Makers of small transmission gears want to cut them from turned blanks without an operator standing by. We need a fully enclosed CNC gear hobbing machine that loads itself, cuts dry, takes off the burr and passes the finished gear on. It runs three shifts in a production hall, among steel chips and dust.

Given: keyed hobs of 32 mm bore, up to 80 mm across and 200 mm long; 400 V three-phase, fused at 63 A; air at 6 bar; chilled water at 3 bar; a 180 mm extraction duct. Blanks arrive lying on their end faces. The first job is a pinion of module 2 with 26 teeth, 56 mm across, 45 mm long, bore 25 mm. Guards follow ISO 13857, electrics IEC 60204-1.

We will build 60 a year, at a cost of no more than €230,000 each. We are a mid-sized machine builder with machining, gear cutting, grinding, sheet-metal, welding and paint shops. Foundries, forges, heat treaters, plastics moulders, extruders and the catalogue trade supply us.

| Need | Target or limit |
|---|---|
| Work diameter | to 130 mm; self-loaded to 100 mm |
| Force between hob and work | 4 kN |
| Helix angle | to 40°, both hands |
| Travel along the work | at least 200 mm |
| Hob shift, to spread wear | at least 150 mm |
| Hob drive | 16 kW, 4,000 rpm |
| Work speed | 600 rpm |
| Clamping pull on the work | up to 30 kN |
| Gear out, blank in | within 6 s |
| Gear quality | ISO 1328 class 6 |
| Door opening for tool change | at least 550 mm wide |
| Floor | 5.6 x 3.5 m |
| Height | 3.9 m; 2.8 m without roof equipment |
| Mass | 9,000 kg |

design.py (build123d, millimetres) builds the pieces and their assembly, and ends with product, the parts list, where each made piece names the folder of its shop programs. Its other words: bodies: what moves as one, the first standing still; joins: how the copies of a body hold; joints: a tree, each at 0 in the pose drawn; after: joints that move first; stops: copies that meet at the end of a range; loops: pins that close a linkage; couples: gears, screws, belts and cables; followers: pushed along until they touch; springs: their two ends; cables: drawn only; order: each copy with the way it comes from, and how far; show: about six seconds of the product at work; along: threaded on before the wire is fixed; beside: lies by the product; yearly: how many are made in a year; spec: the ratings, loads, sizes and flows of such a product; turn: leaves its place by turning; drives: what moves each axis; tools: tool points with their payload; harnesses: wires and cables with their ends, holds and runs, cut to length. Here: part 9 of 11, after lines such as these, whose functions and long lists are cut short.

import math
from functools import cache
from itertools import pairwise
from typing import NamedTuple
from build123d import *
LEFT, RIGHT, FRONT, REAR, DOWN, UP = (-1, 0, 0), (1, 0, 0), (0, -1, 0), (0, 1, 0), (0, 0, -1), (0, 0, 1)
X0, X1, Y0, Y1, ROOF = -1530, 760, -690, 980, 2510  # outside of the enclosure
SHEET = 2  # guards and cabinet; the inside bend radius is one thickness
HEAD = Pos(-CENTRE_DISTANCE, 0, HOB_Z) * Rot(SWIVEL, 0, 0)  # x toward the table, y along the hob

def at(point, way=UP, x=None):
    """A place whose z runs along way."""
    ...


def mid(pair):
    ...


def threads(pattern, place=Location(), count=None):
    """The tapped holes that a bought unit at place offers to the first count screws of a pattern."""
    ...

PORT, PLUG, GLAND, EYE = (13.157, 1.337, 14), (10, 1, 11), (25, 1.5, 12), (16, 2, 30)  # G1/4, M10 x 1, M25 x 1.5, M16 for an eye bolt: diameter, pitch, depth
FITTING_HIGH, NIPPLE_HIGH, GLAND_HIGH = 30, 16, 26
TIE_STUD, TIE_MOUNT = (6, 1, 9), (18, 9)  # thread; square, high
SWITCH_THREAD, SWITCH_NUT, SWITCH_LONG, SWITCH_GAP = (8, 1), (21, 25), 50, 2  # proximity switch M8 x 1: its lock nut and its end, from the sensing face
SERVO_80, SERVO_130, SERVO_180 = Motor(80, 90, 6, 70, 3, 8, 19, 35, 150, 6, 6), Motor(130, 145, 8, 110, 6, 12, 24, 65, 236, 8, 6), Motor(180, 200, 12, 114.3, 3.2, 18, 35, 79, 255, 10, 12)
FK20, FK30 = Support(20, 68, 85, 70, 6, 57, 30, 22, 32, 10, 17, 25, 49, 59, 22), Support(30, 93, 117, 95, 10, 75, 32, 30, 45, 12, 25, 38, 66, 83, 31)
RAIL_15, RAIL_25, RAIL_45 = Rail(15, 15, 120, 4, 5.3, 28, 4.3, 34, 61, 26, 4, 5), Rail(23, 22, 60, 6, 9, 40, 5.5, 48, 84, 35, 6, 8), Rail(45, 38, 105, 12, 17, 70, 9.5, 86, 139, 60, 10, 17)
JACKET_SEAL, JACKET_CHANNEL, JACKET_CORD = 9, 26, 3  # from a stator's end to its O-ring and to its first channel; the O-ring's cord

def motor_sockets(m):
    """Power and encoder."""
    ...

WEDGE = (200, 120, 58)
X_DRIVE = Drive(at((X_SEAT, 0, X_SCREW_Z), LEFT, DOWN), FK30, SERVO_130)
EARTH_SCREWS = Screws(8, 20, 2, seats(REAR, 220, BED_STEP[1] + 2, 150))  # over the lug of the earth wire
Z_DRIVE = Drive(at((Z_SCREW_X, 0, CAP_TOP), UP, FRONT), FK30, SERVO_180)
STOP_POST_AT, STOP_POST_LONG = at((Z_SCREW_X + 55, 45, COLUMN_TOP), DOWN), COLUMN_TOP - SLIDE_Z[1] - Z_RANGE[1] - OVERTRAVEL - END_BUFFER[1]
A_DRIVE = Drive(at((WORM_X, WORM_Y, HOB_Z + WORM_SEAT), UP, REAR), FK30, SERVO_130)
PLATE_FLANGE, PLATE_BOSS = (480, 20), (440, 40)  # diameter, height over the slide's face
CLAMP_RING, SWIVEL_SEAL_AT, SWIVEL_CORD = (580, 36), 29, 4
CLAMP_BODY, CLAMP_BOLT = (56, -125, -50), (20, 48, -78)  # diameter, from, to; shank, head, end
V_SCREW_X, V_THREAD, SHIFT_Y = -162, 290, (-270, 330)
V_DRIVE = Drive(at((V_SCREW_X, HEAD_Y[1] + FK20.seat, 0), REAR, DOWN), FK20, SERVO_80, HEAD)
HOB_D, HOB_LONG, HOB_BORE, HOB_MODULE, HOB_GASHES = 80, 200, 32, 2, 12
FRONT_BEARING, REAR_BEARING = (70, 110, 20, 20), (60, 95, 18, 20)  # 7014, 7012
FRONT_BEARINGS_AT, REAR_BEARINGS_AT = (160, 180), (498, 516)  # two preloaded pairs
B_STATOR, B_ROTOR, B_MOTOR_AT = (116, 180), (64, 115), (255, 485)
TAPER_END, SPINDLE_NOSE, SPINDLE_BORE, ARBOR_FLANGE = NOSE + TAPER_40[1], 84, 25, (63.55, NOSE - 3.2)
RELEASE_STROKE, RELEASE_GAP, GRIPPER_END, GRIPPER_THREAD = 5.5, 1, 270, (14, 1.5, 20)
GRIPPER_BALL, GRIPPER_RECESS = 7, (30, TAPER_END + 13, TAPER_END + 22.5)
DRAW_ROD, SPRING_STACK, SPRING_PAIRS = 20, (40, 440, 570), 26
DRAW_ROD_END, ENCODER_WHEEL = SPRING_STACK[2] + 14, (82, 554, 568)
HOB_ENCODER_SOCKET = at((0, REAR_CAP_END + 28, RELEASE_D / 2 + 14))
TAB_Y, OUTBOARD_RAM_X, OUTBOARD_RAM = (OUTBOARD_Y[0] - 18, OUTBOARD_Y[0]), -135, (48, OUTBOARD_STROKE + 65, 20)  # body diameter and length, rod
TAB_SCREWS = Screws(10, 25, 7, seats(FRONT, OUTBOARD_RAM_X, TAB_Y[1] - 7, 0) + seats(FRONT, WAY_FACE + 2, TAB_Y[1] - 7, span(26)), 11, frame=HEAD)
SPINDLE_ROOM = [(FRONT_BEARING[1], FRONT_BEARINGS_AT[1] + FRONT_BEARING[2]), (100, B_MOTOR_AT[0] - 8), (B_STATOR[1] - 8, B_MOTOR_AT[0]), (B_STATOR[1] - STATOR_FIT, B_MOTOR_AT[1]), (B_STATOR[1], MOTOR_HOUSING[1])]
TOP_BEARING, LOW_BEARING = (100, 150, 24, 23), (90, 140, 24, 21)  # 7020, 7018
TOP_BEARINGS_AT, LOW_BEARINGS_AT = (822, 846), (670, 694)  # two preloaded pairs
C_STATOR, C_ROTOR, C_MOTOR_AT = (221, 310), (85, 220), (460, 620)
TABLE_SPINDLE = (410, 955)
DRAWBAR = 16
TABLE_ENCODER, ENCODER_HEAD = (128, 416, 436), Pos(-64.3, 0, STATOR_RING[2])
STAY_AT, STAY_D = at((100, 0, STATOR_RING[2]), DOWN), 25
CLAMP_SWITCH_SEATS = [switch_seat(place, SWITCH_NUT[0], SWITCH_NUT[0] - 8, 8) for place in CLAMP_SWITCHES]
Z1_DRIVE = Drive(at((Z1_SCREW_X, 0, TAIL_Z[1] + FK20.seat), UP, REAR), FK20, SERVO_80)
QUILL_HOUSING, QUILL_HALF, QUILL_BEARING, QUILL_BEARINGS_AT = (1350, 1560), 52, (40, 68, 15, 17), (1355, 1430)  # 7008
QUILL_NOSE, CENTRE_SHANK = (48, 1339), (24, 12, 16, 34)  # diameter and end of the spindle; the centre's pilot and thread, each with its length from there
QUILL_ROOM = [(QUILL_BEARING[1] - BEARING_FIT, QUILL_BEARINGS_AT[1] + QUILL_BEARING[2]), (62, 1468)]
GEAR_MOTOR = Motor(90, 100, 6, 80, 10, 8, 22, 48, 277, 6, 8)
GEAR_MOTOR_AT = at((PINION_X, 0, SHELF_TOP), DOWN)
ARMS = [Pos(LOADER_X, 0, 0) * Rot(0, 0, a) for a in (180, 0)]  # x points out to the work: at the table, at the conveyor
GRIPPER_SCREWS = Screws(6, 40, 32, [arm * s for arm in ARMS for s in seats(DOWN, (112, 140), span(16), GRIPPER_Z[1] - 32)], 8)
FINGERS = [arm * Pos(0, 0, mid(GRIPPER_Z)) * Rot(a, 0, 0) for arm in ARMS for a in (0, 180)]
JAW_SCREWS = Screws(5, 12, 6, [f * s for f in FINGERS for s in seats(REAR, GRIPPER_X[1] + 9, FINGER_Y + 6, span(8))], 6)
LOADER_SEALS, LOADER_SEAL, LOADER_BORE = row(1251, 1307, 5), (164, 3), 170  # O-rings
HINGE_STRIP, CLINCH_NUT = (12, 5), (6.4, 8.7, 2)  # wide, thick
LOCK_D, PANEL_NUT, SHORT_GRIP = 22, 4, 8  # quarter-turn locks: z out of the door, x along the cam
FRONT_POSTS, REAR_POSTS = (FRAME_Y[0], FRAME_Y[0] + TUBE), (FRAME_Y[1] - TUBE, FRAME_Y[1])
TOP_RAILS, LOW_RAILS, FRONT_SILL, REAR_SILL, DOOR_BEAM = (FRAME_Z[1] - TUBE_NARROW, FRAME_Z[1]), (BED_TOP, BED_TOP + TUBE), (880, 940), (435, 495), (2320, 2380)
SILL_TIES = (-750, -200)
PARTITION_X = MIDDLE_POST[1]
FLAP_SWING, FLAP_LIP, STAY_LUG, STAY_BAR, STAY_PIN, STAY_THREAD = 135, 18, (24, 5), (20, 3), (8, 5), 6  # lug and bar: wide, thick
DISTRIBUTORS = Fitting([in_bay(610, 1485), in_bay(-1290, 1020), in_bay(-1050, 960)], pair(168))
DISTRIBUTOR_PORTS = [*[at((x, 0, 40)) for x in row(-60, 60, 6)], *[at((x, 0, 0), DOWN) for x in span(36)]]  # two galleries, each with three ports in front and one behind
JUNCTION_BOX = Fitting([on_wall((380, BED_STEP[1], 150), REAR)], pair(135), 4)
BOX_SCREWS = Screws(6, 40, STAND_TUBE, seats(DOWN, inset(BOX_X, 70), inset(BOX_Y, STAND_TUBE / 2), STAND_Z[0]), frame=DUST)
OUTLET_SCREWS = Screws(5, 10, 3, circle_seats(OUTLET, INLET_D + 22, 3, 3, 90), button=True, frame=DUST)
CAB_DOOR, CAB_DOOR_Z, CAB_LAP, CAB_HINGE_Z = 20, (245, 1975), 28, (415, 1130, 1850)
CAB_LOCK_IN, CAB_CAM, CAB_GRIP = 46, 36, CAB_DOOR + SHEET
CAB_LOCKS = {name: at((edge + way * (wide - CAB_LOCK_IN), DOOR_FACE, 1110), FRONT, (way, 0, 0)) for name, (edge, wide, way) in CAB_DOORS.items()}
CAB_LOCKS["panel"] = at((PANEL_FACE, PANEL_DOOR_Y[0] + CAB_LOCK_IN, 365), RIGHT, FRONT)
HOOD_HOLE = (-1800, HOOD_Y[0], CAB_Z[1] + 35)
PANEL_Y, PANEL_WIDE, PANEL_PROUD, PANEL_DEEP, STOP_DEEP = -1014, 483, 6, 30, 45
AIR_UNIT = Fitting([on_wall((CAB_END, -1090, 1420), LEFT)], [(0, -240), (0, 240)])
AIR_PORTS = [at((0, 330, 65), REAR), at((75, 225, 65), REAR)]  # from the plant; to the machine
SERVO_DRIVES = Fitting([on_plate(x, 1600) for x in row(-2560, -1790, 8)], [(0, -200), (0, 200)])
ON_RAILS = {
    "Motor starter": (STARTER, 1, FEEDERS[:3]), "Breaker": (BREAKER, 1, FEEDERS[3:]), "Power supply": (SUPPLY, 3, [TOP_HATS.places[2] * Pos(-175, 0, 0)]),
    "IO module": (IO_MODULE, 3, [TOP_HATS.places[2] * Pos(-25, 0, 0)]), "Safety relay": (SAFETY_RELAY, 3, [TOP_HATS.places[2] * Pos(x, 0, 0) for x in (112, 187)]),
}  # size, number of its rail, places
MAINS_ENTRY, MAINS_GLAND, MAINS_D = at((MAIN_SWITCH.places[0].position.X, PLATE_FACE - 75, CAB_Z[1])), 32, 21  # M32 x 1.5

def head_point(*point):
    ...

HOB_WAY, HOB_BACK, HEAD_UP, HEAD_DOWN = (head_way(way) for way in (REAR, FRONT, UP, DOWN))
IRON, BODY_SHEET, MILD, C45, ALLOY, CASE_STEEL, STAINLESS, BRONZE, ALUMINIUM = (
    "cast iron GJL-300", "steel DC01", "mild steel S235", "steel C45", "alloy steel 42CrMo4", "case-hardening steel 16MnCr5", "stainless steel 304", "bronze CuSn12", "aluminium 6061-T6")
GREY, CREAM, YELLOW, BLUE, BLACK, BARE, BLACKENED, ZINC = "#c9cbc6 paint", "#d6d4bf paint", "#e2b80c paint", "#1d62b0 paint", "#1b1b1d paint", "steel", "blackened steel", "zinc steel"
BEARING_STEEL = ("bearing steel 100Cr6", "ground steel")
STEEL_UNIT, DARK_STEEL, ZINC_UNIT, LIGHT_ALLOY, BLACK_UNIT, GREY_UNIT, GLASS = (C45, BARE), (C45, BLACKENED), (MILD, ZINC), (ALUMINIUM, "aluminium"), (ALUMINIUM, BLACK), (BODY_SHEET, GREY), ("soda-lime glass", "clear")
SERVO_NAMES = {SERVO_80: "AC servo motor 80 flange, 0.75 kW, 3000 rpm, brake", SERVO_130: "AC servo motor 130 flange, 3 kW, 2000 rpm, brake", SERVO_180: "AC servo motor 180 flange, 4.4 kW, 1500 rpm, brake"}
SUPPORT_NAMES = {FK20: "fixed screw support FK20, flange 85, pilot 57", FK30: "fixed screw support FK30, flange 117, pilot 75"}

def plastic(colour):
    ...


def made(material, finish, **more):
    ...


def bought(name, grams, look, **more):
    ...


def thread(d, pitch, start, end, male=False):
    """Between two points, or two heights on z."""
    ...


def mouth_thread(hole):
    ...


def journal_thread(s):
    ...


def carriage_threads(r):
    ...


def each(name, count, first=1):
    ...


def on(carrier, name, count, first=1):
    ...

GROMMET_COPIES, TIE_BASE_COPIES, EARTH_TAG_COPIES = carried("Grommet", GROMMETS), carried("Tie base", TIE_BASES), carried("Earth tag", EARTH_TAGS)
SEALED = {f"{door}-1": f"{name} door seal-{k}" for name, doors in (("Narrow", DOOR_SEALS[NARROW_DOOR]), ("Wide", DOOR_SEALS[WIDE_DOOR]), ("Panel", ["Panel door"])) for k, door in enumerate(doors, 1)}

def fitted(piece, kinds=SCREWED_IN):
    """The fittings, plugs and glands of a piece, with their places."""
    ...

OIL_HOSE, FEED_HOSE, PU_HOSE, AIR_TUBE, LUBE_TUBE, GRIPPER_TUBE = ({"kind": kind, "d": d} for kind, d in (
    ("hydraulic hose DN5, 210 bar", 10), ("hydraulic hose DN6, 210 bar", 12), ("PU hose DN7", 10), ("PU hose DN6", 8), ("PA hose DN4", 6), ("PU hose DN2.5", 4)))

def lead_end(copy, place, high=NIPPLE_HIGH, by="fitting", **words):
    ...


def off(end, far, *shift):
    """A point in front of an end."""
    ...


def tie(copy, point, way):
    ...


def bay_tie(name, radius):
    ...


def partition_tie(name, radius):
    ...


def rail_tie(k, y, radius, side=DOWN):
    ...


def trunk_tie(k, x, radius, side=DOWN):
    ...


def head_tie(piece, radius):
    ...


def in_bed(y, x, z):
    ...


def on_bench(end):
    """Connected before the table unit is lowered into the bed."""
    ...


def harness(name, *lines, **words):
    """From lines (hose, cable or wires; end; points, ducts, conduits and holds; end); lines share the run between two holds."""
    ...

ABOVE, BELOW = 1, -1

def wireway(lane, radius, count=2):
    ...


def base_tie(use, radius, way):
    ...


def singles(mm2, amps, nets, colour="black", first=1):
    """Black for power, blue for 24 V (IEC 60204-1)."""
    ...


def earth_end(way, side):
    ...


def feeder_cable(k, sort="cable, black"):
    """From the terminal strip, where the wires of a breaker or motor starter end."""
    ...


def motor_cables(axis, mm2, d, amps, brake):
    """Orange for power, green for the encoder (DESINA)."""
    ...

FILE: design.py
def lay_motor_cables():
    """Three bundles, so that the loaded cables keep cool."""
    def plugs(copy, place, motor):
        return [lead_end(copy, place * socket, 0, by) for socket, by in zip(motor_sockets(motor), ("M23 6" if motor.square > 100 else "M17 6", "M12 8"))]

    def built_in(stator, piece):
        [(gland, place)] = fitted(piece, [GLAND]).items()
        return lead_end(stator, place, GLAND_HIGH, "lead", drawn=gland)

    def from_drive(k, cables, ends, way):
        """Both lines of a motor; way gives the points and holds that lead to an end."""
        for kind, motor, (deep, by, words) in zip(cables, ends, ((190, "ferrule", {"pitch": 12}), (90, "RJ45", {"keyed": "label"}))):
            start = lead_end(f"Servo drive-{k}", SERVO_DRIVES.places[k - 1] * at((0, 190, deep), REAR), 0, by, row=list(RIGHT), **words)
            yield kind, start, *[off(start, 90, 70, 0, 0)] * (k < 7), *[(-1950, -1070, 1860)] * (k < 5), *way(motor), motor

    rear = [*wireway(0, 16.5, 3), (X0, 620, 2330), (-1460, 700, 2200), bay_tie("motors top", 16.5), bay_tie("motors low", 16.5)]
    sill = [*rear, (-1400, 800, 660), (-1100, 890, 410), *(tie("Rear sill-1", (x, mid(REAR_POSTS), REAR_SILL[0] - 14), RIGHT) for x in SILL_TIES)]
    well, riser = [*sill, in_bed(740, -30, 25), in_bed(300, -40, 15)], [(-1780, -1060, 720), (-1715, -1120, 1100), (-1715, -1130, 1780), (-1820, -1110, 1900)]
    junction = lead_end("Junction box-1", JUNCTION_BOX.places[0] * at((0, 58, 45), REAR), 0, "M12 power")
    air_out, air_in = lead_end("Air unit-1", AIR_UNIT.places[0] * AIR_PORTS[1]), lead_end("Distributor-1", DISTRIBUTORS.places[0] * DISTRIBUTOR_PORTS[7])
    lug = {"on": "Bed-1", "by": "ring M8", "at": list((EARTH_SCREWS.seats[0] * Pos(0, 0, -EARTH_SCREWS.grip)).position), "out": list(UP), "row": list(REAR)}
    table = [built_in("Table motor stator-1", "Stator ring"), lead_end("Table encoder head-1", ENCODER_HEAD * at((-42, 0, -11), LEFT), 0, "M12 8", exit=list(DOWN))]
    yield harness("Bed cables",
                  *from_drive(4, motor_cables("X", 2.5, 12, 12, True), plugs("Servo 130 case-1", X_DRIVE.flange(), SERVO_130),
                              lambda e: [*rear, (-1445, 600, 650), (-1380, 310, 610), (-1220, 225, 605), off(e, 115, -45, 0, 8)]),
                  *from_drive(7, motor_cables("C", 10, 17, 30, False), map(on_bench, table), lambda e: [*well, *([(-60, 150, 250), (-135, 40, 320)] if "exit" in e else [off(e, 100, 10, 45, 0)])]),
                  (*feeder_cable(2), (-2050, -1040, 610), *riser, *sill, (200, 900, 400), off(junction, 150, -40, 30, 0), junction),
                  (singles(16, 0, ["PE"]), earth_end(3, ABOVE), (-2200, -1040, 540), *riser, *sill, (100, 880, 390), off(lug, 130, 0, 30, 0), lug),
                  (PU_HOSE, air_out, off(air_out, 300), (-3350, -1165, 2040), base_tie("air hose", 5, RIGHT), (-2200, -1165, 2012), (-1900, -1280, 2015), (HOOD_HOLE[0], -1250, HOOD_HOLE[2]), HOOD_HOLE,
                   (-1820, -1135, 1985), (-1855, -1100, 1930), *sill, (300, 900, 400), (600, 800, 480), (600, 680, 760), off(air_in, 45, 0, 0, -50), air_in))

    trunk = [*wireway(2, 13), (X0, 10, 2370), *(trunk_tie(1, x, 13, FRONT) for x in (-1300, -1000))]
    yield harness("Column cables",
                  *from_drive(5, motor_cables("A", 2.5, 12, 12, True), plugs("Servo 130 case-2", A_DRIVE.case(), SERVO_130), lambda e: [*trunk, (-780, -60, 2420), (-660, -400, 2200), off(e, 180, -60, 0, 110)]),
                  *from_drive(6, motor_cables("Z", 4, 13.5, 17, True), plugs("Servo 180 case-1", Z_DRIVE.flange(), SERVO_180), lambda e: [*trunk[:-1], (-1130, 60, 2350), off(e, 300, 0, 20, -60)]))

    across = [*wireway(1, 17), (X0, 80, 2370), *(trunk_tie(1, x, 17) for x in (-1250, -930, -600)), (-330, 70, 2440), (-140, -50, 2470), rail_tie(2, -210, 17, LEFT)]
    loop = [*across, (-80, -430, 2330), (-120, -430, 1900), (-160, -280, 1450), head_tie("Manifold", 13)]
    yield harness("Head cables",
                  *from_drive(1, motor_cables("LOADER", 1, 9, 3, True), plugs("Loader motor case-1", GEAR_MOTOR_AT, GEAR_MOTOR),
                              lambda e: [*across, (20, -350, 2420), (170, -200, 2400), (PARTITION_X, -100, 2330), (290, -170, 2150), partition_tie("loader", 9), off(e, 150, -70, 0, 80)]),
                  *from_drive(2, motor_cables("Z1", 1, 9, 3, True), plugs("Servo 80 case-1", Z1_DRIVE.case(), SERVO_80), lambda e: [*across, (10, -360, 2400), off(e, 190, -10, 0, 15)]),
                  *from_drive(3, motor_cables("V", 1, 9, 3, True), plugs("Servo 80 case-2", V_DRIVE.case(), SERVO_80), lambda e: [*loop, head_point(-110, 420, 235), off(e, 170, *(Vector(HOB_WAY) * -60))]),
                  *from_drive(8, motor_cables("B", 10, 17, 40, False), [built_in("Hob motor stator-1", "Rear cap"), lead_end("Release unit-1", HEAD * HOB_ENCODER_SOCKET, 0, "M12 8")],
                              lambda e: [*loop, head_point(-70, 270, 260), head_point(-30, 420, 370), off(e, 170, *(Vector(HOB_WAY) * -10))]))

MADE = {
    # bed and X axis
    "Drip tray": made(MILD, YELLOW),
    "Bed": made(IRON, GREY),
    "X nut bracket": made(C45, BLACKENED),
    "Lantern 130": made(IRON, CREAM),
    # table
    "Table housing": made(IRON, CREAM),
    "Table cone": made(IRON, CREAM),
    "Table spindle": made(ALLOY, BARE, threads=thread(LOW_BEARING[0], 2, LOW_BEARINGS_AT[0] - 25, LOW_BEARINGS_AT[0] - 2, True)),
    "Stator ring": made(ALUMINIUM, "aluminium", threads=thread(10, 1.5, tuple(STAY_AT.position), tuple((STAY_AT * Pos(0, 0, -12)).position))),
    "Torque stay": made(C45, BLACKENED, threads=thread(10, 1.5, -15, -3, True)),
    "Bearing cap": made(C45, BARE),
    "Table spacer": made(C45, BARE),
    "Table": made(ALLOY, BARE),
    "Fixture": made(CASE_STEEL, BARE),
    "Drawbar": made(ALLOY, BARE, threads=thread(DRAWBAR, 2, TABLE_SPINDLE[0] - 10, TABLE_SPINDLE[0] + 30, True)),
    "Deburring bracket": made(C45, BARE),
    "Deburring post": made(C45, BARE),
    "Deburring arm": made(C45, BARE),
    "Disc holder": made(C45, BARE),
    "Deburring disc": made("tool steel O1", BARE),
    # loader and tailstock
    "Column foot": made(IRON, CREAM),
    "Chip sheet": made(STAINLESS, "stainless steel"),
    "Loader ring": made(ALLOY, BLACKENED),
    "Loader spacer": made(BRONZE, "bronze"),
    "Jaw": made(ALLOY, BLACKENED),
    "Tailstock column": made(IRON, CREAM),
    "Loader pinion": made(CASE_STEEL, BARE),
    "Tailstock arm": made(IRON, CREAM),
    "Live centre": made(CASE_STEEL, BARE, threads=thread(CENTRE_SHANK[2], 2, QUILL_NOSE[1] + CENTRE_SHANK[3], QUILL_NOSE[1] + CENTRE_SHANK[1] + 4, True)),
    "Centre spindle": made(ALLOY, BARE, threads=thread(QUILL_BEARING[0], 1.5, QUILL_ROOM[0][1] + 17, QUILL_ROOM[0][1] + 2, True) + thread(CENTRE_SHANK[2], 2, QUILL_NOSE[1] + CENTRE_SHANK[1] + 1, QUILL_NOSE[1] + CENTRE_SHANK[3] + 6)),
    "Centre cap": made(C45, BARE),
    "Centre sleeve": made(C45, BARE),
    "Centre spacer": made(C45, BARE),
    "Tailstock cap": made(MILD, CREAM),
    "Lantern 80": made(IRON, CREAM),
    "Tailstock cover": made(BODY_SHEET, CREAM),
    "Tailstock panel": made(MILD, CREAM),
    # column
    "Column": made(IRON, CREAM),
    "Way cover": made(STAINLESS, "stainless steel"),
    "Way hood": made(STAINLESS, "stainless steel"),
    "Column guard": made(BODY_SHEET, CREAM),
    # Z and A axes
    "Axial slide": made(IRON, CREAM),
    "Worm bush": made(BRONZE, "bronze"),
    "Swivel plate": made("ductile iron", BARE),
    "Worm wheel": made(BRONZE, "bronze"),
    "Clamp ring": made(C45, BARE),
    "Clamp bolt": made(ALLOY, BLACKENED, threads=thread(CLAMP_BOLT[0], 1.5, CLAMP_BOLT[2], CLAMP_BODY[2] + 5, True)),
    "Worm": made(CASE_STEEL, BARE, threads=journal_thread(FK30)),
    "Slide cover": made(BODY_SHEET, CREAM),
    "Column cap": made(MILD, CREAM, threads=thread(10, 1.5, tuple(STOP_POST_AT.position), tuple((STOP_POST_AT * Pos(0, 0, -20)).position))),
    "Stop post": made(C45, BLACKENED, threads=thread(10, 1.5, -15, -3, True) + thread(10, 1.5, STOP_POST_LONG, STOP_POST_LONG - 20)),
    "Lantern 180": made(IRON, CREAM),
    # hob head
    "Swivel head": made(IRON, BARE),
    "Shift slide": made(IRON, BARE),
    "Buffer block": made(C45, BLACKENED),
    "Gib": made(BRONZE, "bronze"),
    "Hob spindle": made(CASE_STEEL, BARE, threads=thread(FRONT_BEARING[0], 2, SPINDLE_ROOM[0][1] + 22, SPINDLE_ROOM[0][1] + 2, True) + thread(REAR_BEARING[0], 2, ENCODER_WHEEL[1], REAR_BEARINGS_AT[1] + REAR_BEARING[2] + 2, True)),
    "Nose cap": made(C45, BARE),
    "Rear cap": made(C45, BARE),
    "Hob arbor": made(CASE_STEEL, BARE, threads=thread(30, 1.5, -HOB_LONG / 2 - 30, -HOB_LONG / 2 - 9, True) + thread(16, 2, TAPER_END - 8.2, TAPER_END - 34)),
    "Hob spacer": made(CASE_STEEL, BARE),
    "Draw rod": made(ALLOY, BLACKENED, threads=thread(*GRIPPER_THREAD[:2], GRIPPER_END - GRIPPER_THREAD[2], GRIPPER_END - 3, True) + thread(DRAW_ROD, 1, DRAW_ROD_END, DRAW_ROD_END - 32, True)),
    "Tool gripper": made(ALLOY, BARE, threads=thread(*GRIPPER_THREAD[:2], GRIPPER_END, GRIPPER_END - GRIPPER_THREAD[2] - 2)),
    "Outboard housing": made(C45, BARE),
    "Outboard plate": made(C45, BARE),
    "Outboard cap": made(C45, BARE),
    "Keeper": made(CASE_STEEL, BARE),
    "Head end plate": made(MILD, CREAM),
    "Manifold": made(ALUMINIUM, "aluminium"),
    "Blast pipe": made(STAINLESS, "stainless steel"),
    "Head cover": made(BODY_SHEET, CREAM),
    # frame and partitions
    "Front left post": made(MILD, GREY),
    "Left low rail": made(MILD, GREY),
    "Left top rail": made(MILD, GREY),
    "Rear left post": made(MILD, GREY),
    "Front sill": made(MILD, GREY),
    "Door beam": made(MILD, GREY),
    "Front top rail": made(MILD, GREY),
    "Rear sill": made(MILD, GREY),
    "Rear top rail": made(MILD, GREY),
    "Middle post": made(MILD, GREY),
    "Oil bay post": made(MILD, GREY),
    "Air bay post": made(MILD, GREY),
    "Roof beam": made(MILD, GREY),
    "Hose rail": made(MILD, GREY),
    "Cable rail": made(MILD, GREY),
    "Front right post": made(MILD, GREY),
    "Rear right post": made(MILD, GREY),
    "Right low rail": made(MILD, GREY),
    "Right top rail": made(MILD, GREY),
    "Front partition": made(STAINLESS, "stainless steel"),
    "Rear partition": made(STAINLESS, "stainless steel"),
    # rear
    "Air bay": made(BODY_SHEET, GREY),
    "Oil bay": made(BODY_SHEET, GREY),
    "Air shelf": made(BODY_SHEET, GREY),
    "Oil shelf": made(BODY_SHEET, GREY),
    "Rear wall": made(BODY_SHEET, GREY),
    "Rear skirt": made(BODY_SHEET, GREY),
    "Centre panel": made(BODY_SHEET, GREY),
    "Rear door stop": made(BODY_SHEET, GREY),
    "Service door stop": made(BODY_SHEET, GREY),
    "Rear hinge strip": made(MILD, GREY),
    "Service hinge strip": made(MILD, GREY),
    "Stay lug": made(MILD, GREY),
    "Flap stay": made(STAINLESS, "stainless steel"),
    "Switch bracket": made(STAINLESS, "stainless steel"),
    "Rear door": made(BODY_SHEET, GREY),
    "Rear flap": made(BODY_SHEET, GREY),
    # front
    "Door guide": made("acetal (POM)", "black plastic"),
    "Sliding door": made(BODY_SHEET, GREY),
    "Door buffer": made("acetal (POM)", "black plastic"),
    "Lower panel": made(BODY_SHEET, GREY),
    "Vent cover": made(BODY_SHEET, GREY),
    "Sill cover": made(BODY_SHEET, GREY),
    "Front wall": made(BODY_SHEET, GREY),
    "Door reveal": made(BODY_SHEET, GREY),
    "Door handle": made(ALUMINIUM, BLACK),
    "Handle post": made(ALUMINIUM, BLACK),
    "Door tongue": made(STAINLESS, "stainless steel"),
    "Service door": made(BODY_SHEET, GREY),
    "Striker": made(MILD, GREY),
    # sides and roof
    "Left wall": made(BODY_SHEET, GREY),
    "Right wall": made(BODY_SHEET, GREY),
    "Roof": made(BODY_SHEET, GREY),
    "Loading guard": made(BODY_SHEET, GREY),
    "Loading lid": made(BODY_SHEET, GREY),
    "Wireway": made(BODY_SHEET, GREY),
    "Wireway lid": made(BODY_SHEET, GREY),
    "Wireway end": made(BODY_SHEET, GREY),
    "Stand foot": made(MILD, CREAM),
    "Stand leg": made(MILD, CREAM),
    "Stand tie": made(MILD, CREAM),
    "Stand rail": made(MILD, CREAM),
    # rack and hydraulic unit
    "Rack": made(BODY_SHEET, GREY),
    "Rack shelf": made(BODY_SHEET, GREY),
    "Pack deck": made(MILD, GREY),
    "Pack leg": made(MILD, GREY),
    "Pack foot": made(MILD, GREY),
    "Oil pipe": made(MILD, GREY),
    # cabinet
    "Control plinth": made(BODY_SHEET, GREY),
    "Power plinth": made(BODY_SHEET, GREY),
    "Control plinth cover": made(BODY_SHEET, GREY),
    "Power plinth cover": made(BODY_SHEET, GREY),
    "Control shell": made(BODY_SHEET, GREY),
    "Control plate": made("galvanised steel DX51D", ZINC),
    "Power shell": made(BODY_SHEET, GREY),
    "Power plate": made("galvanised steel DX51D", ZINC),
    "Control front": made(BODY_SHEET, GREY),
    "Power front": made(BODY_SHEET, GREY),
    "Services wall": made(BODY_SHEET, GREY),
    "Isolator door": made(BODY_SHEET, GREY),
    "Power door": made(BODY_SHEET, GREY),
    "Cooler door": made(BODY_SHEET, GREY),
    "Left control door": made(BODY_SHEET, GREY),
    "Right control door": made(BODY_SHEET, GREY),
    "Panel door": made(BODY_SHEET, GREY),
    "Control roof": made(BODY_SHEET, GREY),
    "Power roof": made(BODY_SHEET, GREY),
    "Hood": made(BODY_SHEET, GREY),
    "Hood back": made(BODY_SHEET, GREY),
    "Hood front": made(BODY_SHEET, GREY),
    # platform and step
    "Platform pan": made(MILD, YELLOW),
    "Step tread": made(MILD, YELLOW),
    "Step leg": made(MILD, YELLOW),
    "Step tab": made(MILD, YELLOW),
}

BOUGHT = {
    # bed and X axis
    "Levelling wedge": bought("bolt-on levelling wedge with M16 thread, 200 x 120, 58 high, 45 kN", 7656, DARK_STEEL, threads=thread(16, 2, WEDGE[2], WEDGE[2] - 35)),
    "Chip conveyor": bought("magnetic chip conveyor 164 wide, 0.12 kW", 45000, GREY_UNIT),
    "Junction box": bought("junction box 116 x 116 x 80, IP65", 600, plastic("#2a2a2c")),
    "Hose fitting": bought("straight stud fitting ISO 8434-1, 8 L, G1/4, with soft seal", 45, ZINC_UNIT, threads=thread(*PORT[:2], -12, 0, True)),
    "Screw plug": bought("taper screw plug DIN 906 M10x1, precoated", 4, ZINC_UNIT, threads=thread(*PLUG[:2], -9, -1, True)),
    "Cable gland": bought("EMC cable gland M25x1.5, for 13 to 18", 55, ("brass C360", "nickel"), threads=thread(*GLAND[:2], -8, 0, True)),
    "Tie mount": bought("cable tie mount with stud M6", 4, plastic("#2a2a2c"), threads=thread(*TIE_STUD[:2], -7, 0, True)),
    "X rail": bought("heavy profile rail and carriage ball 45, standard, 810 long", 8424, STEEL_UNIT),
    "X carriage": bought("heavy profile rail and carriage ball 45, standard, 810 long", 3000, STEEL_UNIT, threads=carriage_threads(RAIL_45)),
    "X ball screw": bought("heavy ball screw and nut 40 x 10, ground, thread 310, 58 kN", 3297, STEEL_UNIT, threads=journal_thread(FK30)),
    "X ball nut": bought("heavy ball screw and nut 40 x 10, ground, thread 310, 58 kN", 1338, STEEL_UNIT),
    "End buffer": bought("stop buffer 40 x 40, stud M10", 110, ("rubber", "black rubber"), threads=thread(10, 1.5, -15, 0, True)),
    "Support FK30": bought(SUPPORT_NAMES[FK30], 1470, DARK_STEEL),
    "Support FK30 ring": bought(SUPPORT_NAMES[FK30], 253, STEEL_UNIT),
    "Lock nut M30": bought("precision lock nut M30 x 1.5, 45 x 12, radial screws", 78, DARK_STEEL, threads=thread(30, 1.5, 0, 12)),
    "Coupling 24": bought("bellows coupling 60 N m, 66 x 83, clamp hubs, bores 25 and 24", 562, LIGHT_ALLOY),
    "Servo 130 case": bought(SERVO_NAMES[SERVO_130], 11484, BLACK_UNIT),
    "Servo 130 shaft": bought(SERVO_NAMES[SERVO_130], 1200, STEEL_UNIT),
    # table
    "Table bearing outer ring": bought("angular contact bearing 7020, 100 x 150 x 24, 15 deg, P4", 560, BEARING_STEEL),
    "Table bearing inner ring": bought("angular contact bearing 7020, 100 x 150 x 24, 15 deg, P4", 700, BEARING_STEEL),
    "Low table bearing outer ring": bought("angular contact bearing 7018, 90 x 140 x 24, 15 deg, P4", 520, BEARING_STEEL),
    "Low table bearing inner ring": bought("angular contact bearing 7018, 90 x 140 x 24, 15 deg, P4", 640, BEARING_STEEL),
    "Table lock nut": bought("precision lock nut M90 x 2, 120 x 20, radial screws", 700, DARK_STEEL, threads=thread(90, 2, 0, 20)),
    "Table motor rotor": bought("built-in torque motor 310 x 160, 250 N m, 800 rpm, water cooled", 18000, DARK_STEEL),
    "Table motor stator": bought("built-in torque motor 310 x 160, 250 N m, 800 rpm, water cooled", 36000, STEEL_UNIT),
    "Clamp cylinder": bought("rotating hydraulic cylinder 90, stroke 8, 70 bar, with check valves and stroke cam", 8500, DARK_STEEL),
    "Clamp piston": bought("rotating hydraulic cylinder 90, stroke 8, 70 bar, with check valves and stroke cam", 550, STEEL_UNIT, threads=thread(DRAWBAR, 2, TABLE_SPINDLE[0] + 20, TABLE_SPINDLE[0] - 16)),
    "Rotary union": bought("two-way rotary oil union, bore 45, 70 bar", 1900, DARK_STEEL, threads=[t for seat in CLAMP_SWITCH_SEATS for t in mouth_thread(seat)]),
    "Proximity switch": bought("inductive proximity switch M8 x 1, 24 V, PNP, range 3 on all metals (factor 1), with lock nut and lead", 20, STEEL_UNIT, threads=thread(*SWITCH_THREAD, 0, SWITCH_LONG - 8, True)),
    "Table jacket seal": {"bought": f"ORING {C_STATOR[1] - 5}x{JACKET_CORD}", "material": "rubber FKM"},
    "Table encoder drum": bought("modular angle encoder, drum 85 x 128, 20000 lines", 950, STEEL_UNIT),
    "Table encoder head": bought("scanning head for the angle encoder, 5 V", 80, BLACK_UNIT),
    "Gear": bought("spur pinion module 2, 26 teeth, bore 25", 580, STEEL_UNIT, prop=True),
    "Clamp lever": bought("clamping lever M10 x 20, ball knob", 180, DARK_STEEL, threads=thread(10, 1.5, 0, 20, True)),
    # loader and tailstock
    "Loader bearing outer ring": bought("thin section bearing 150 x 176 x 13, four-point, 23 kN", 200, BEARING_STEEL),
    "Loader bearing inner ring": bought("thin section bearing 150 x 176 x 13, four-point, 23 kN", 240, BEARING_STEEL),
    "Loader seal": {"bought": f"ORING {LOADER_SEAL[0]}x{LOADER_SEAL[1]}", "material": "rubber NBR"},
    "Lift cylinder": bought("guided air cylinder 32, stroke 50, base ported with seals, with air feed-through", 900, LIGHT_ALLOY),
    "Lift plate": bought("guided air cylinder 32, stroke 50, base ported with seals, with air feed-through", 500, STEEL_UNIT, threads=threads(GRIPPER_SCREWS, ARMS[0], 4)),
    "Gripper": bought("parallel gripper with air cylinder and spring, 84 wide, stroke 6 a jaw, 300 N", 550, LIGHT_ALLOY),
    "Finger": bought("parallel gripper with air cylinder and spring, 84 wide, stroke 6 a jaw, 300 N", 90, DARK_STEEL, threads=threads(JAW_SCREWS, FINGERS[0], 2)),
    "Loader motor case": bought("AC servo motor 0.75 kW with brake and planetary gearbox 90, ratio 20, 130 N m", 6200, BLACK_UNIT),
    "Loader motor shaft": bought("AC servo motor 0.75 kW with brake and planetary gearbox 90, ratio 20, 130 N m", 800, STEEL_UNIT),
    "Set screw": {"bought": "ISO4026 M6x8"},
    "Z1 rail": bought("profile rail and carriage ball 25, standard, 650 long", 2015, STEEL_UNIT),
    "Z1 carriage": bought("profile rail and carriage ball 25, standard, 650 long", 610, STEEL_UNIT, threads=carriage_threads(RAIL_25)),
    "Stop buffer": bought("stop buffer 20 x 40, stud M8", 25, ("rubber", "black rubber"), threads=thread(8, 1.25, -12, 0, True)),
    "Centre bearing outer ring": bought("angular contact bearing 7008, 40 x 68 x 15, 15 deg, P4", 85, BEARING_STEEL),

    "Centre bearing inner ring": bought("angular contact bearing 7008, 40 x 68 x 15, 15 deg, P4", 105, BEARING_STEEL),
    "Centre lock nut": bought("precision lock nut M40 x 1.5, 58 x 14, radial screws", 140, DARK_STEEL, threads=thread(40, 1.5, 0, 14)),
    "Z1 ball screw": bought("ball screw and nut 25 x 5, thread 400 long, 16.9 kN", 1600, STEEL_UNIT, threads=journal_thread(FK20)),
    "Z1 ball nut": bought("ball screw and nut 25 x 5, thread 400 long, 16.9 kN", 360, STEEL_UNIT),
    "Support FK20": bought(SUPPORT_NAMES[FK20], 641, DARK_STEEL),
    "Support FK20 ring": bought(SUPPORT_NAMES[FK20], 123, STEEL_UNIT),
    "Lock nut M20": bought("precision lock nut M20 x 1, 32 x 10, radial screws", 35, DARK_STEEL, threads=thread(20, 1, 0, 10)),
    "Coupling 19": bought("bellows coupling 15 N m, 49 x 59, clamp hubs, bores 17 and 19", 215, LIGHT_ALLOY),
    "Servo 80 case": bought(SERVO_NAMES[SERVO_80], 2506, BLACK_UNIT),
    "Servo 80 shaft": bought(SERVO_NAMES[SERVO_80], 374, STEEL_UNIT),
    "Tailstock plate": bought("data plate 100 x 105", 30, LIGHT_ALLOY),
    # column
    "Z rail": bought("heavy profile rail and carriage ball 45, standard, 915 long", 9516, STEEL_UNIT),
    "Z carriage": bought("heavy profile rail and carriage ball 45, standard, 915 long", 3000, STEEL_UNIT, threads=carriage_threads(RAIL_45)),
    # Z and A axes
    "Z ball screw": bought("heavy ball screw and nut 40 x 10, ground, thread 480, 58 kN", 4776, STEEL_UNIT, threads=journal_thread(FK30)),
    "Z ball nut": bought("heavy ball screw and nut 40 x 10, ground, thread 480, 58 kN", 1338, STEEL_UNIT),
    "Swivel clamp": bought("spring clamping cartridge 56 x 75, pulls 12 kN, released by oil at 70 bar", 1200, DARK_STEEL, threads=thread(CLAMP_BOLT[0], 1.5, CLAMP_BODY[2], CLAMP_BOLT[2] - 4)),
    "Swivel seal": {"bought": f"ORING {PLATE_BOSS[0]}x{SWIVEL_CORD}", "material": "rubber NBR"},
    "Coupling 35": bought("bellows coupling 60 N m, 66 x 83, clamp hubs, bores 25 and 35", 562, LIGHT_ALLOY),
    "Servo 180 case": bought(SERVO_NAMES[SERVO_180], 18792, BLACK_UNIT),
    "Servo 180 shaft": bought(SERVO_NAMES[SERVO_180], 2700, STEEL_UNIT),
    # hob head
    "Hob bearing outer ring": bought("angular contact bearing 7014, 70 x 110 x 20, 15 deg, P4", 274, BEARING_STEEL),
    "Hob bearing inner ring": bought("angular contact bearing 7014, 70 x 110 x 20, 15 deg, P4", 336, BEARING_STEEL),
    "Hob bearing nut": bought("precision lock nut M70 x 2, 92 x 18, radial screws", 360, DARK_STEEL, threads=thread(70, 2, 0, 18)),
    "Hob motor rotor": bought("built-in spindle motor 180 x 230, 19 kW, 120 N m, 4500 rpm, water cooled", 11000, DARK_STEEL),
    "Hob motor stator": bought("built-in spindle motor 180 x 230, 19 kW, 120 N m, 4500 rpm, water cooled", 22000, STEEL_UNIT),
    "Rear hob bearing outer ring": bought("angular contact bearing 7012, 60 x 95 x 18, 15 deg, P4", 185, BEARING_STEEL),
    "Rear hob bearing inner ring": bought("angular contact bearing 7012, 60 x 95 x 18, 15 deg, P4", 225, BEARING_STEEL),
    "Rear bearing nut": bought("precision lock nut M60 x 2, 80 x 16, radial screws", 260, DARK_STEEL, threads=thread(60, 2, 0, 16)),
    "Hob key": bought("parallel key 8 x 7 x 160, form A", 68, STEEL_UNIT),
    "Hob": bought("solid hob module 2, 80 x 200, bore 32, 12 gashes, coated", 5200, ("tool steel O1", "#5c5864 paint")),
    "Spring stack": bought("stack of 52 disc springs 40 x 20.4 x 2.25 in pairs, 140.4 free, 8 kN", 850, ("spring steel", BLACKENED)),
    "Pull stud": bought("pull stud MAS 403 P40T-1, 45 degrees, M16", 60, DARK_STEEL, threads=thread(16, 2, TAPER_END - 25, TAPER_END - 8.2, True)),
    "Gripper ball": {"bought": f"BALL {GRIPPER_BALL}"},
    "Drive key": bought("spindle drive key DIN 2079, size 40", 24, DARK_STEEL),
    "Hob jacket seal": {"bought": f"ORING {B_STATOR[1] - 5}x{JACKET_CORD}", "material": "rubber FKM"},
    "Hob encoder wheel": bought("measuring wheel 55 x 82, 256 teeth", 280, STEEL_UNIT),
    "Gib washer": bought("large washer ISO 7093 M8", 6, ZINC_UNIT),
    "Way wiper": bought("steel-backed way wiper 18 high, cut to 118", 35, (MILD, "black rubber")),
    "Outboard seal": bought("radial shaft seal 25 x 35 x 7", 6, ("rubber NBR", "black rubber")),
    "Suction nozzle": bought("suction nozzle with foot, for hose 76", 850, (STAINLESS, "stainless steel")),
    "Release unit": bought("tool release cylinder, bore 56, 70 bar, spring return, with encoder head", 4100, BLACK_UNIT),
    "Release piston": bought("tool release cylinder, bore 56, 70 bar, spring return, with encoder head", 400, STEEL_UNIT),
    "Outboard cylinder": bought("screw-in hydraulic cylinder M48 x 1.5, bore 32, stroke 125, with seals", 1100, DARK_STEEL, threads=thread(OUTBOARD_RAM[0], 1.5, (OUTBOARD_RAM_X, SHIFT_Y[0], 0), (OUTBOARD_RAM_X, SHIFT_Y[0] + 17, 0), True)),
    "Outboard rod": bought("screw-in hydraulic cylinder M48 x 1.5, bore 32, stroke 125, with seals", 350, STEEL_UNIT, threads=threads(TAB_SCREWS, count=1)),
    "Needle bearing": bought("needle roller bearing RNA 6904, 25 x 37 x 30, no inner ring", 100, STEEL_UNIT),
    "V ball screw": bought("ball screw and nut 25 x 5, thread 290 long, 16.9 kN", 1215, STEEL_UNIT, threads=journal_thread(FK20)),
    "V ball nut": bought("ball screw and nut 25 x 5, thread 290 long, 16.9 kN", 360, STEEL_UNIT),
    "Head plate": bought("data plate 105 x 55", 16, BLACK_UNIT),
    # frame and partitions
    "Air nozzle": bought("air blast pipe 12 on swivel clamp", 450, STEEL_UNIT),
    "Feed conveyor": bought("pallet belt conveyor 110 x 1030, 24 V 60 W", 16000, LIGHT_ALLOY),
    "Blank": bought("turned blank 56 x 45, bore 25", 690, STEEL_UNIT, prop=True),
    # rear
    "Field module": bought("fieldbus module, 48 M12 ports, 24 V, IP67", 1900, plastic("#3b3d40")),
    "Valve terminal": bought("valve terminal, 9 solenoid valves 5/2, 24 V", 2400, LIGHT_ALLOY),
    "Distributor": bought("distributor block, two galleries, 8 ports G1/4 with fittings", 700, LIGHT_ALLOY),
    "Terminal box": bought("terminal box 112 x 196 x 60, IP65", 700, plastic("#c4c6c8")),
    "Regulator": bought("air pressure regulator G1/4, 0.5 to 8 bar, with pressure switch 24 V", 380, BLACK_UNIT, threads=thread(*PORT[:2], 70, 60)),
    "Gauge": bought("pressure gauge 50, 0 to 10 bar, G1/4", 80, plastic("#e8e8e4"), threads=thread(*PORT[:2], 70, 62, True)),
    "Valve row": bought("manifold with pressure reducing cartridge and two NG6 solenoid seat valves 3/2, 24 V 30 W", 7500, DARK_STEEL),
    "Rear pane": bought("laminated safety glass 8 mm, 460 x 457", 4200, GLASS),
    "Rear door hinge leaf": bought("screw-on hinge 40 x 80", 50, ZINC_UNIT),
    "Rear door hinge flap": bought("screw-on hinge 40 x 80", 40, ZINC_UNIT),
    "Panel nut": bought("lock nut M22 x 1.5, 4 thick", 8, ZINC_UNIT, threads=thread(LOCK_D, 1.5, 0, PANEL_NUT)),
    "Bow handle": bought("bow handle 144", 90, plastic("black")),
    "Rear tongue": bought("guard lock tongue, angled", 180, ZINC_UNIT),
    "Lubrication chart": bought("data plate 525 x 220", 310, LIGHT_ALLOY),
    "Rear lock": bought("quarter-turn lock 22, grip 2, cam 66", 28, DARK_STEEL, threads=thread(LOCK_D, 1.5, -SHORT_GRIP, 0, True)),
    "Rear lock cam": bought("quarter-turn lock 22, grip 2, cam 66", 40, ZINC_UNIT),
    "Stay pin": bought("shoulder screw 8 x 5, M6", 7, DARK_STEEL, threads=thread(STAY_THREAD, 1, 0, 0.5 - STAY_LUG[1], True)),
    "Clinch nut": bought("self-clinching nut M5, knurled, for hole 6.4", 1, ZINC_UNIT, threads=thread(5, 0.8, 1.4, -CLINCH_NUT[2])),
    **{f"{name} door seal": bought(f"self-adhesive hollow door seal 10 x 22, ring {long} long", long // 12, ("rubber NBR", "black rubber")) for name, long in (("Rear", 3720), ("Service", 3260))},
    "Sliding door seal": bought("self-adhesive wiper seal 3 x 20, ring 4030 long", 290, ("rubber NBR", "black rubber")),
    "Work light": bought("LED machine light 24 V 12 W, IP67, 400 long", 650, LIGHT_ALLOY),
    **dict.fromkeys(("Floor anchor", "Plinth anchor"), bought("wedge anchor M10 x 90, with nut and washer", 27, ZINC_UNIT)),  # the mass above the floor
    "Rear flap hinge leaf": bought("screw-on hinge 56 x 66", 50, ZINC_UNIT),
    "Rear flap hinge flap": bought("screw-on hinge 56 x 66", 40, ZINC_UNIT),
    "Guard lock": bought("guard locking switch 24 V, 2 NC, 2500 N", 750, plastic("#7c1c20"), threads=thread(20, 1.5, (10, -71, 26), (10, -59, 26))),
    # front
    "Door rail": bought("profile rail and carriage ball 15, double hole pitch, 1320 long", 1850, STEEL_UNIT),
    "Front pane": bought("laminated safety glass 8 mm, 625 x 1172", 14600, GLASS),
    "Door carriage": bought("profile rail and carriage ball 15, double hole pitch, 1320 long", 180, STEEL_UNIT, threads=carriage_threads(RAIL_15)),
    "Catch": bought("panel catch 66 x 66", 140, GREY_UNIT),
    "Panel lock": bought("panel fastener 22, square key", 28, DARK_STEEL, threads=thread(LOCK_D, 1.5, -SHORT_GRIP, 0, True)),
    "Air outlet": bought("bulkhead air coupling M22 x 1.5, 6 bar", 110, ZINC_UNIT, threads=thread(LOCK_D, 1.5, -12, 0, True)),
    "Front plate": bought("data plate 80 x 35", 8, LIGHT_ALLOY),
    "Service door hinge leaf": bought("screw-on hinge 50 x 62", 50, ZINC_UNIT),
    "Service door hinge flap": bought("screw-on hinge 50 x 62", 40, ZINC_UNIT),
    "Low bolt guide": bought("flat slide bolt 25 x 7, travel 35", 250, DARK_STEEL),
    "Low bolt": bought("flat slide bolt 25 x 7, travel 35", 380, DARK_STEEL),
    "Top bolt guide": bought("safety slide bolt 12 with drop handle, travel 35", 450, ZINC_UNIT),
    "Top bolt": bought("safety slide bolt 12 with drop handle, travel 35", 560, ZINC_UNIT),
    "Bolt keeper": bought("slide bolt keeper 25 x 7", 50, DARK_STEEL),
    "Bolt switch": bought("safety switch for slide bolt, 24 V, 2 NC", 220, plastic("black"), threads=thread(20, 1.5, (0, 71, 14), (0, 59, 14))),
    "Bolt switch lid": bought("safety switch for slide bolt, 24 V, 2 NC", 5, plastic("#c0281e")),
    "Switch plug": bought("cable plug M20, 6 poles", 40, plastic("#e0b020"), threads=thread(20, 1.5, -10, 0, True)),
    # sides and roof
    "Drop box": bought("chip drop-out box for duct 180", 14000, (BODY_SHEET, BLUE), threads=threads(BOX_SCREWS) + threads(OUTLET_SCREWS)),
    "Main duct": bought("galvanised duct 130 with bends, branch and reducer to 180", 6000, ZINC_UNIT),
    "Suction hose": bought("spiral suction hose 80 with cuff and flange", 1400, ("PVC", "#1e1e22 plastic")),
    "Outlet elbow": bought("galvanised duct bend 180 with flange", 3400, ZINC_UNIT),
    # rack and hydraulic unit
    "Lube pump": bought("central lubrication pump, 6 l, 400 V 70 W, 30 bar", 7000, plastic("#2e3032")),
    "Oil filter": bought("pressure filter with accumulator and gauge, 70 bar", 12000, GREY_UNIT),
    "Rack valve": bought("manifold with pressure reducing cartridge and two NG6 solenoid seat valves 3/2, 24 V 30 W", 7500, DARK_STEEL),
    "Power pack": bought("hydraulic power unit 80 l, 70 bar, 12 l/min, 400 V 2.2 kW, with relief valve and accumulator", 135000, GREY_UNIT),
    # cabinet
    "Standoff": bought("weld-on standoff M6, 12 x 18, flange 30", 21, STEEL_UNIT, threads=thread(6, 1, -SHEET, -CAB_DOOR)),
    "Servo drive": bought("servo drive module 600 V DC link, 9 to 45 A", 7500, plastic("#4a4d52")),
    "Infeed": bought("regenerative infeed with line filter 400 V, 36 kW", 18000, plastic("#4a4d52")),
    "Main switch": bought("main isolator and circuit breaker 400 V, 63 A", 2500, plastic("#4a4d52")),
    "Control unit": bought("CNC with PLC, book form, 24 V 100 W", 4000, plastic("#4a4d52")),
    "Line contactor": bought("contactor 3 poles, 400 V 65 A, coil 24 V", 1100, plastic("#4a4d52")),
    "Top hat rail": bought("top-hat rail IEC 60715, 35 x 7.5, 600 long", 200, ZINC_UNIT),
    "Wiring duct": bought("slotted wiring duct 60 x 80 with retaining fingers, 600 long", 300, ("PVC", "#8f9498 plastic")),
    "Motor starter": bought("motor starter 400 V, 45 wide: motor-protective breaker and contactor, coil 24 V", 640, plastic("#4a4d52")),
    "Breaker": bought("circuit breaker 3 poles, 400 V 6.3 A, 45 wide", 350, plastic("#4a4d52")),
    "Busbar": bought("plug-in comb busbar 3 poles, 63 A, for five breakers, with feed terminal", 180, plastic("#c4c6c8")),
    "Power supply": bought("power supply 3 x 400 V to 24 V 40 A, with electronically fused outputs", 2600, LIGHT_ALLOY),
    "IO module": bought("fieldbus I/O module 24 V, 16 inputs, 16 outputs", 350, plastic("#4a4d52")),
    "Safety relay": bought("safety relay 24 V, two channels, with delayed contacts", 300, plastic("#e8c410")),
    "Terminal strip": bought("24 terminal blocks 4 mm2 for top-hat rail, with earth terminals", 260, plastic("#a9adb0")),
    "Earth bar": bought("earth bar with five double terminals for 25 mm2", 700, ("brass C360", "brass")),
    "Earth tag": bought("weld-on earth tag 6.3", 3, ZINC_UNIT),
    "Mains gland": bought("cable gland M32x1.5, for 15 to 21", 90, ("brass C360", "nickel"), threads=thread(MAINS_GLAND, 1.5, -10, 0, True)),
    "Gland nut": bought("gland lock nut M32x1.5", 15, ("brass C360", "nickel"), threads=thread(MAINS_GLAND, 1.5, 0, 5)),
    "Grommet": bought("rubber grommet, hole 25, bore 20, for sheet of 2", 3, ("rubber EPDM", "black rubber")),
    "Tie base": bought("adhesive cable tie base 28 x 28", 3, plastic("#2a2a2c")),
    **{f"{name} door seal": bought(f"self-adhesive hollow door seal 14 x 20, ring {long} long", long // 10, ("rubber EPDM", "black rubber")) for name, long in (("Narrow", 4070), ("Wide", 4470), ("Panel", 4440))},
    "Air unit": bought("air service unit G1/2: lockable valve, filter, dryer", 3200, LIGHT_ALLOY),
    "End filter": bought("outlet filter 204 x 204, IP54", 300, plastic("#c4c6c8")),
    "Isolator handle": bought("flange operating handle for isolator, lockable", 900, plastic("black")),
    "Cabinet hinge pin": bought("weld-on hinge 14 x 90", 60, DARK_STEEL),
    "Cabinet hinge eye": bought("weld-on hinge 14 x 90", 45, DARK_STEEL),
    "Cabinet lock": bought("quarter-turn lock 22, grip 22, cam 36", 60, DARK_STEEL, threads=thread(LOCK_D, 1.5, -CAB_GRIP, 0, True)),
    "Cabinet lock cam": bought("quarter-turn lock 22, grip 22, cam 36", 40, ZINC_UNIT),
    "Door grip": bought("door grip 200", 120, plastic("black")),
    "Pocket": bought("document pocket 340 x 410", 700, plastic("#d8dad6")),
    "Cooler": bought("cabinet cooling unit 2000 W, 400 V", 58000, GREY_UNIT),
    "Upper grille": bought("cabinet cooling unit 2000 W, 400 V", 300, plastic("#55585c")),
    "Middle grille": bought("cabinet cooling unit 2000 W, 400 V", 300, plastic("#55585c")),
    "Lower grille": bought("cabinet cooling unit 2000 W, 400 V", 300, plastic("#55585c")),
    "Cooler display": bought("cabinet cooling unit 2000 W, 400 V", 300, plastic("#55585c")),
    "Sheet holder": bought("sheet holder A4", 250, ("acrylic", "#aebccb plastic")),
    "Cup holder": bought("open bin 160 x 140 x 140", 400, ("acrylic", "clear")),
    "Tub": bought("tub of wipes 110 x 218", 400, plastic("#8e9296"), prop=True),
    "Operator panel": bought("CNC operator panel 483 x 310, 12 inch display, 24 V", 5000, plastic("#2b2d30")),
    "Operator keys": bought("CNC operator panel 483 x 310, 12 inch display, 24 V", 180, plastic("#a9adb0")),
    "Display": bought("CNC operator panel 483 x 310, 12 inch display, 24 V", 400, ("soda-lime glass", "#15181b paint")),
    "Machine panel": bought("machine control panel 483 x 155, 24 V", 1600, plastic("#2b2d30")),
    "Machine keys": bought("machine control panel 483 x 155, 24 V", 180, plastic("#a9adb0")),
    "Button panel": bought("panel 483 x 319 with 14 push buttons and service sockets, 24 V", 2400, plastic("#2b2d30")),
    "Button keys": bought("panel 483 x 319 with 14 push buttons and service sockets, 24 V", 500, plastic("#a9adb0")),
    "Stop collar": bought("emergency stop button 22, 2 NC, with collar", 50, plastic("#e8c410"), threads=thread(LOCK_D, 1.5, -STOP_DEEP, PANEL_PROUD, True)),
    "Stop button": bought("emergency stop button 22, 2 NC, with collar", 25, plastic("#c8281e")),
    "Counter": bought("piece and hour counter, 24 V", 200, plastic("black")),
    "Keyboard tray": bought("keyboard case 540 x 178", 2200, (ALUMINIUM, "#6f7072 paint")),
    "Keyboard": bought("industrial keyboard, USB", 700, plastic("#2b2d30")),
    "Blow gun": bought("blow gun with hook, 6 bar", 70, plastic("#1c2c58")),
    "Resistor": bought("braking resistor 4 kW in perforated housing", 14000, ZINC_UNIT),
    "Tower pole": bought("signal tower 70, 24 V, three lamps, on pole", 700, LIGHT_ALLOY),
    "Green lamp": bought("signal tower 70, 24 V, three lamps, on pole", 90, ("PC", "#1fb45a plastic")),
    "Amber lamp": bought("signal tower 70, 24 V, three lamps, on pole", 90, ("PC", "#e89a14 plastic")),
    "Red lamp": bought("signal tower 70, 24 V, three lamps, on pole", 90, ("PC", "#c8281e plastic")),
    # platform and step
    "Platform grating": bought("pressed grating 33 x 33, 25 deep, 1090 x 778", 22000, DARK_STEEL),
    "Step grating": bought("pressed grating 33 x 33, 25 deep, 600 x 300", 4600, DARK_STEEL),
}

JOINS = {
    "rests": [*on("Drip tray-1", "Levelling wedge", 6), ("Gear-1", "Fixture-1"), ("Blank-1", "Feed conveyor-1"), ("Tub-1", "Cup holder-1"), ("Blow gun-1", "Keyboard tray-1")],
    "clamp": [("Coupling 24-1", "X ball screw-1"), ("Servo 130 shaft-1", "Coupling 24-1"), ("Coupling 19-1", "Z1 ball screw-1"), ("Servo 80 shaft-1", "Coupling 19-1"), ("Coupling 24-2", "Worm-1"),
        ("Servo 130 shaft-2", "Coupling 24-2"), ("Coupling 35-1", "Z ball screw-1"), ("Servo 180 shaft-1", "Coupling 35-1"), ("Coupling 19-2", "V ball screw-1"), ("Servo 80 shaft-2", "Coupling 19-2")],
    "press": [("Table motor rotor-1", "Table spindle-1"), ("Table motor stator-1", "Table housing-1"), ("Deburring post-1", "Deburring bracket-1"), ("Loader bearing outer ring-1", "Loader ring-1"),
        ("Loader bearing outer ring-2", "Loader ring-1"), ("Loader bearing inner ring-1", "Column foot-1"), ("Loader bearing inner ring-2", "Column foot-1"),
        ("Table encoder drum-1", "Table spindle-1"), ("Hob encoder wheel-1", "Hob spindle-1"), ("Outboard seal-1", "Outboard housing-1"),
        ("Centre bearing outer ring-1", "Tailstock arm-1"), ("Centre bearing outer ring-2", "Tailstock arm-1"), ("Worm bush-1", "Axial slide-1"),
        ("Hob motor rotor-1", "Hob spindle-1"), ("Hob motor stator-1", "Shift slide-1"), ("Table bearing inner ring-1", "Table spindle-1"),
        ("Table bearing inner ring-2", "Table spindle-1"), *on("Table spindle-1", "Low table bearing inner ring", 2), ("Centre bearing inner ring-1", "Centre spindle-1"),
        ("Centre bearing inner ring-2", "Centre spindle-1"), ("Hob bearing inner ring-1", "Hob spindle-1"), ("Hob bearing inner ring-2", "Hob spindle-1"),
        *on("Hob spindle-1", "Rear hob bearing inner ring", 2), ("Swivel seal-1", "Clamp ring-1"), ("Loader spacer-1", "Column foot-1"), *on("Loader spacer-1", "Loader seal", len(LOADER_SEALS)),
        *on("Rear flap-1", "Clinch nut", 4), *on("Cooler door-1", "Clinch nut", 4, 5),
        *[("Busbar-1", feeder) for feeder in (*each("Motor starter", 3), *each("Breaker", 2))]],
    "glue": [("Tailstock plate-1", "Tailstock column-1"), ("Head plate-1", "Head cover-1"), ("Rear pane-1", "Rear door-1"), ("Lubrication chart-1", "Rear door-1"), ("Front pane-1", "Sliding door-1"),
        ("Front plate-1", "Sill cover-1"), ("Blast pipe-1", "Manifold-1"), ("Display-1", "Operator panel-1"), ("Keyboard-1", "Keyboard tray-1"), *[(seal, door) for door, seal in SEALED.items()],
        ("Rear door seal-1", "Rear door-1"), ("Service door seal-1", "Service door-1"), ("Sliding door seal-1", "Door reveal-1"), *[base[:2] for base in TIE_BASE_COPIES.values()]],
    "snap": [*[(copy, f"Top hat rail-{rail}") for name, (_, rail, places) in ON_RAILS.items() for copy in each(name, len(places))], ("Terminal strip-1", "Top hat rail-2"),
        ("Terminal strip-2", "Top hat rail-4"), *[grommet[:2] for grommet in GROMMET_COPIES.values()]],
    "weld": [("Left low rail-1", "Front left post-1"), ("Left top rail-1", "Front left post-1"), ("Rear left post-1", "Left low rail-1"), ("Rear left post-1", "Left top rail-1"),
        ("Front sill-1", "Front left post-1"), ("Door beam-1", "Front left post-1"), ("Front top rail-1", "Front left post-1"), ("Rear sill-1", "Rear left post-1"),
        ("Rear top rail-1", "Rear left post-1"), ("Middle post-1", "Front sill-1"), ("Middle post-1", "Front top rail-1"), ("Middle post-1", "Door beam-1"), ("Oil bay post-1", "Rear sill-1"),
        ("Oil bay post-1", "Rear top rail-1"), ("Air bay post-1", "Rear sill-1"), ("Air bay post-1", "Rear top rail-1"), ("Roof beam-1", "Front top rail-1"), ("Roof beam-1", "Rear top rail-1"),
        *[(rail, f"{side} top rail-1") for rail in each("Hose rail", 2) for side in ("Front", "Rear")],
        *[(rail, beam) for rail in each("Cable rail", 2) for beam in ("Left top rail-1", "Roof beam-1")],
        ("Front right post-1", "Front sill-1"), ("Front right post-1", "Front top rail-1"), ("Rear right post-1", "Rear sill-1"), ("Rear right post-1", "Rear top rail-1"),
        ("Right low rail-1", "Front right post-1"), ("Right low rail-1", "Rear right post-1"), ("Right top rail-1", "Front right post-1"), ("Right top rail-1", "Rear right post-1"),
        ("Door reveal-1", "Front wall-1"), ("Rear door stop-1", "Centre panel-1"), ("Loading lid-1", "Loading guard-1"), ("Loading lid-2", "Loading guard-1"),
        ("Wireway end-1", "Wireway-1"), ("Stand leg-1", "Stand foot-1"), ("Stand leg-2", "Stand foot-2"),
        ("Stand tie-1", "Stand leg-1"), ("Stand tie-2", "Stand leg-2"), ("Stand rail-1", "Stand tie-1"), ("Stand rail-2", "Stand tie-1"), ("Stand rail-1", "Stand tie-2"),
        ("Stand rail-2", "Stand tie-2"), *on("Rack-1", "Rack shelf", 3), *on("Pack deck-1", "Pack leg", 4), *zip(each("Pack foot", 4), each("Pack leg", 4)),
        ("Service door stop-1", "Front wall-1"), *zip(each("Service hinge strip", 2), ("Front wall-1", "Service door-1")), *zip(each("Rear hinge strip", 2), ("Centre panel-1", "Rear door-1")),
        *zip(each("Stay lug", 2), ("Rear flap-1", "Oil bay post-1")), *on("Control plinth-1", "Standoff", 2), *on("Power plinth-1", "Standoff", 3, 3),
        ("Control shell-1", "Control plinth-1"), ("Control plate-1", "Control shell-1"), ("Power shell-1", "Power plinth-1"),
        ("Power plate-1", "Power shell-1"), ("Control front-1", "Control shell-1"), ("Control front-1", "Control plinth-1"), ("Power front-1", "Power shell-1"), ("Power front-1", "Power plinth-1"),
        *on("Power front-1", "Cabinet hinge pin", 9), *on("Control front-1", "Cabinet hinge pin", 6, 10), *on("Control shell-1", "Cabinet hinge pin", 3, 16),
        *[eye for k, name in enumerate(CAB_LOCKS) for eye in on(f"{name.capitalize()} door-1", "Cabinet hinge eye", 3, 3 * k + 1)],
        ("Control roof-1", "Control shell-1"), ("Control roof-1", "Control front-1"), ("Power roof-1", "Power shell-1"), ("Power roof-1", "Power front-1"), ("Hood back-1", "Hood-1"),
        ("Hood front-1", "Hood-1"), ("Platform grating-1", "Platform pan-1"), *on("Step tread-1", "Step leg", 4), ("Step tab-1", "Step leg-4"),
        ("Step grating-1", "Step tread-1"), *[tag[:2] for tag in EARTH_TAG_COPIES.values()]],
    "crimp": [("Oil pipe-1", "Power pack-1"), ("Oil pipe-2", "Power pack-1")],  # the cutting rings of their unions bite into them
}

CUT_TURNS = 26  # turns of a one-start hob for each turn of the work

product = {
    "name": "CNC gear hobbing machine",
    "yearly": 60,
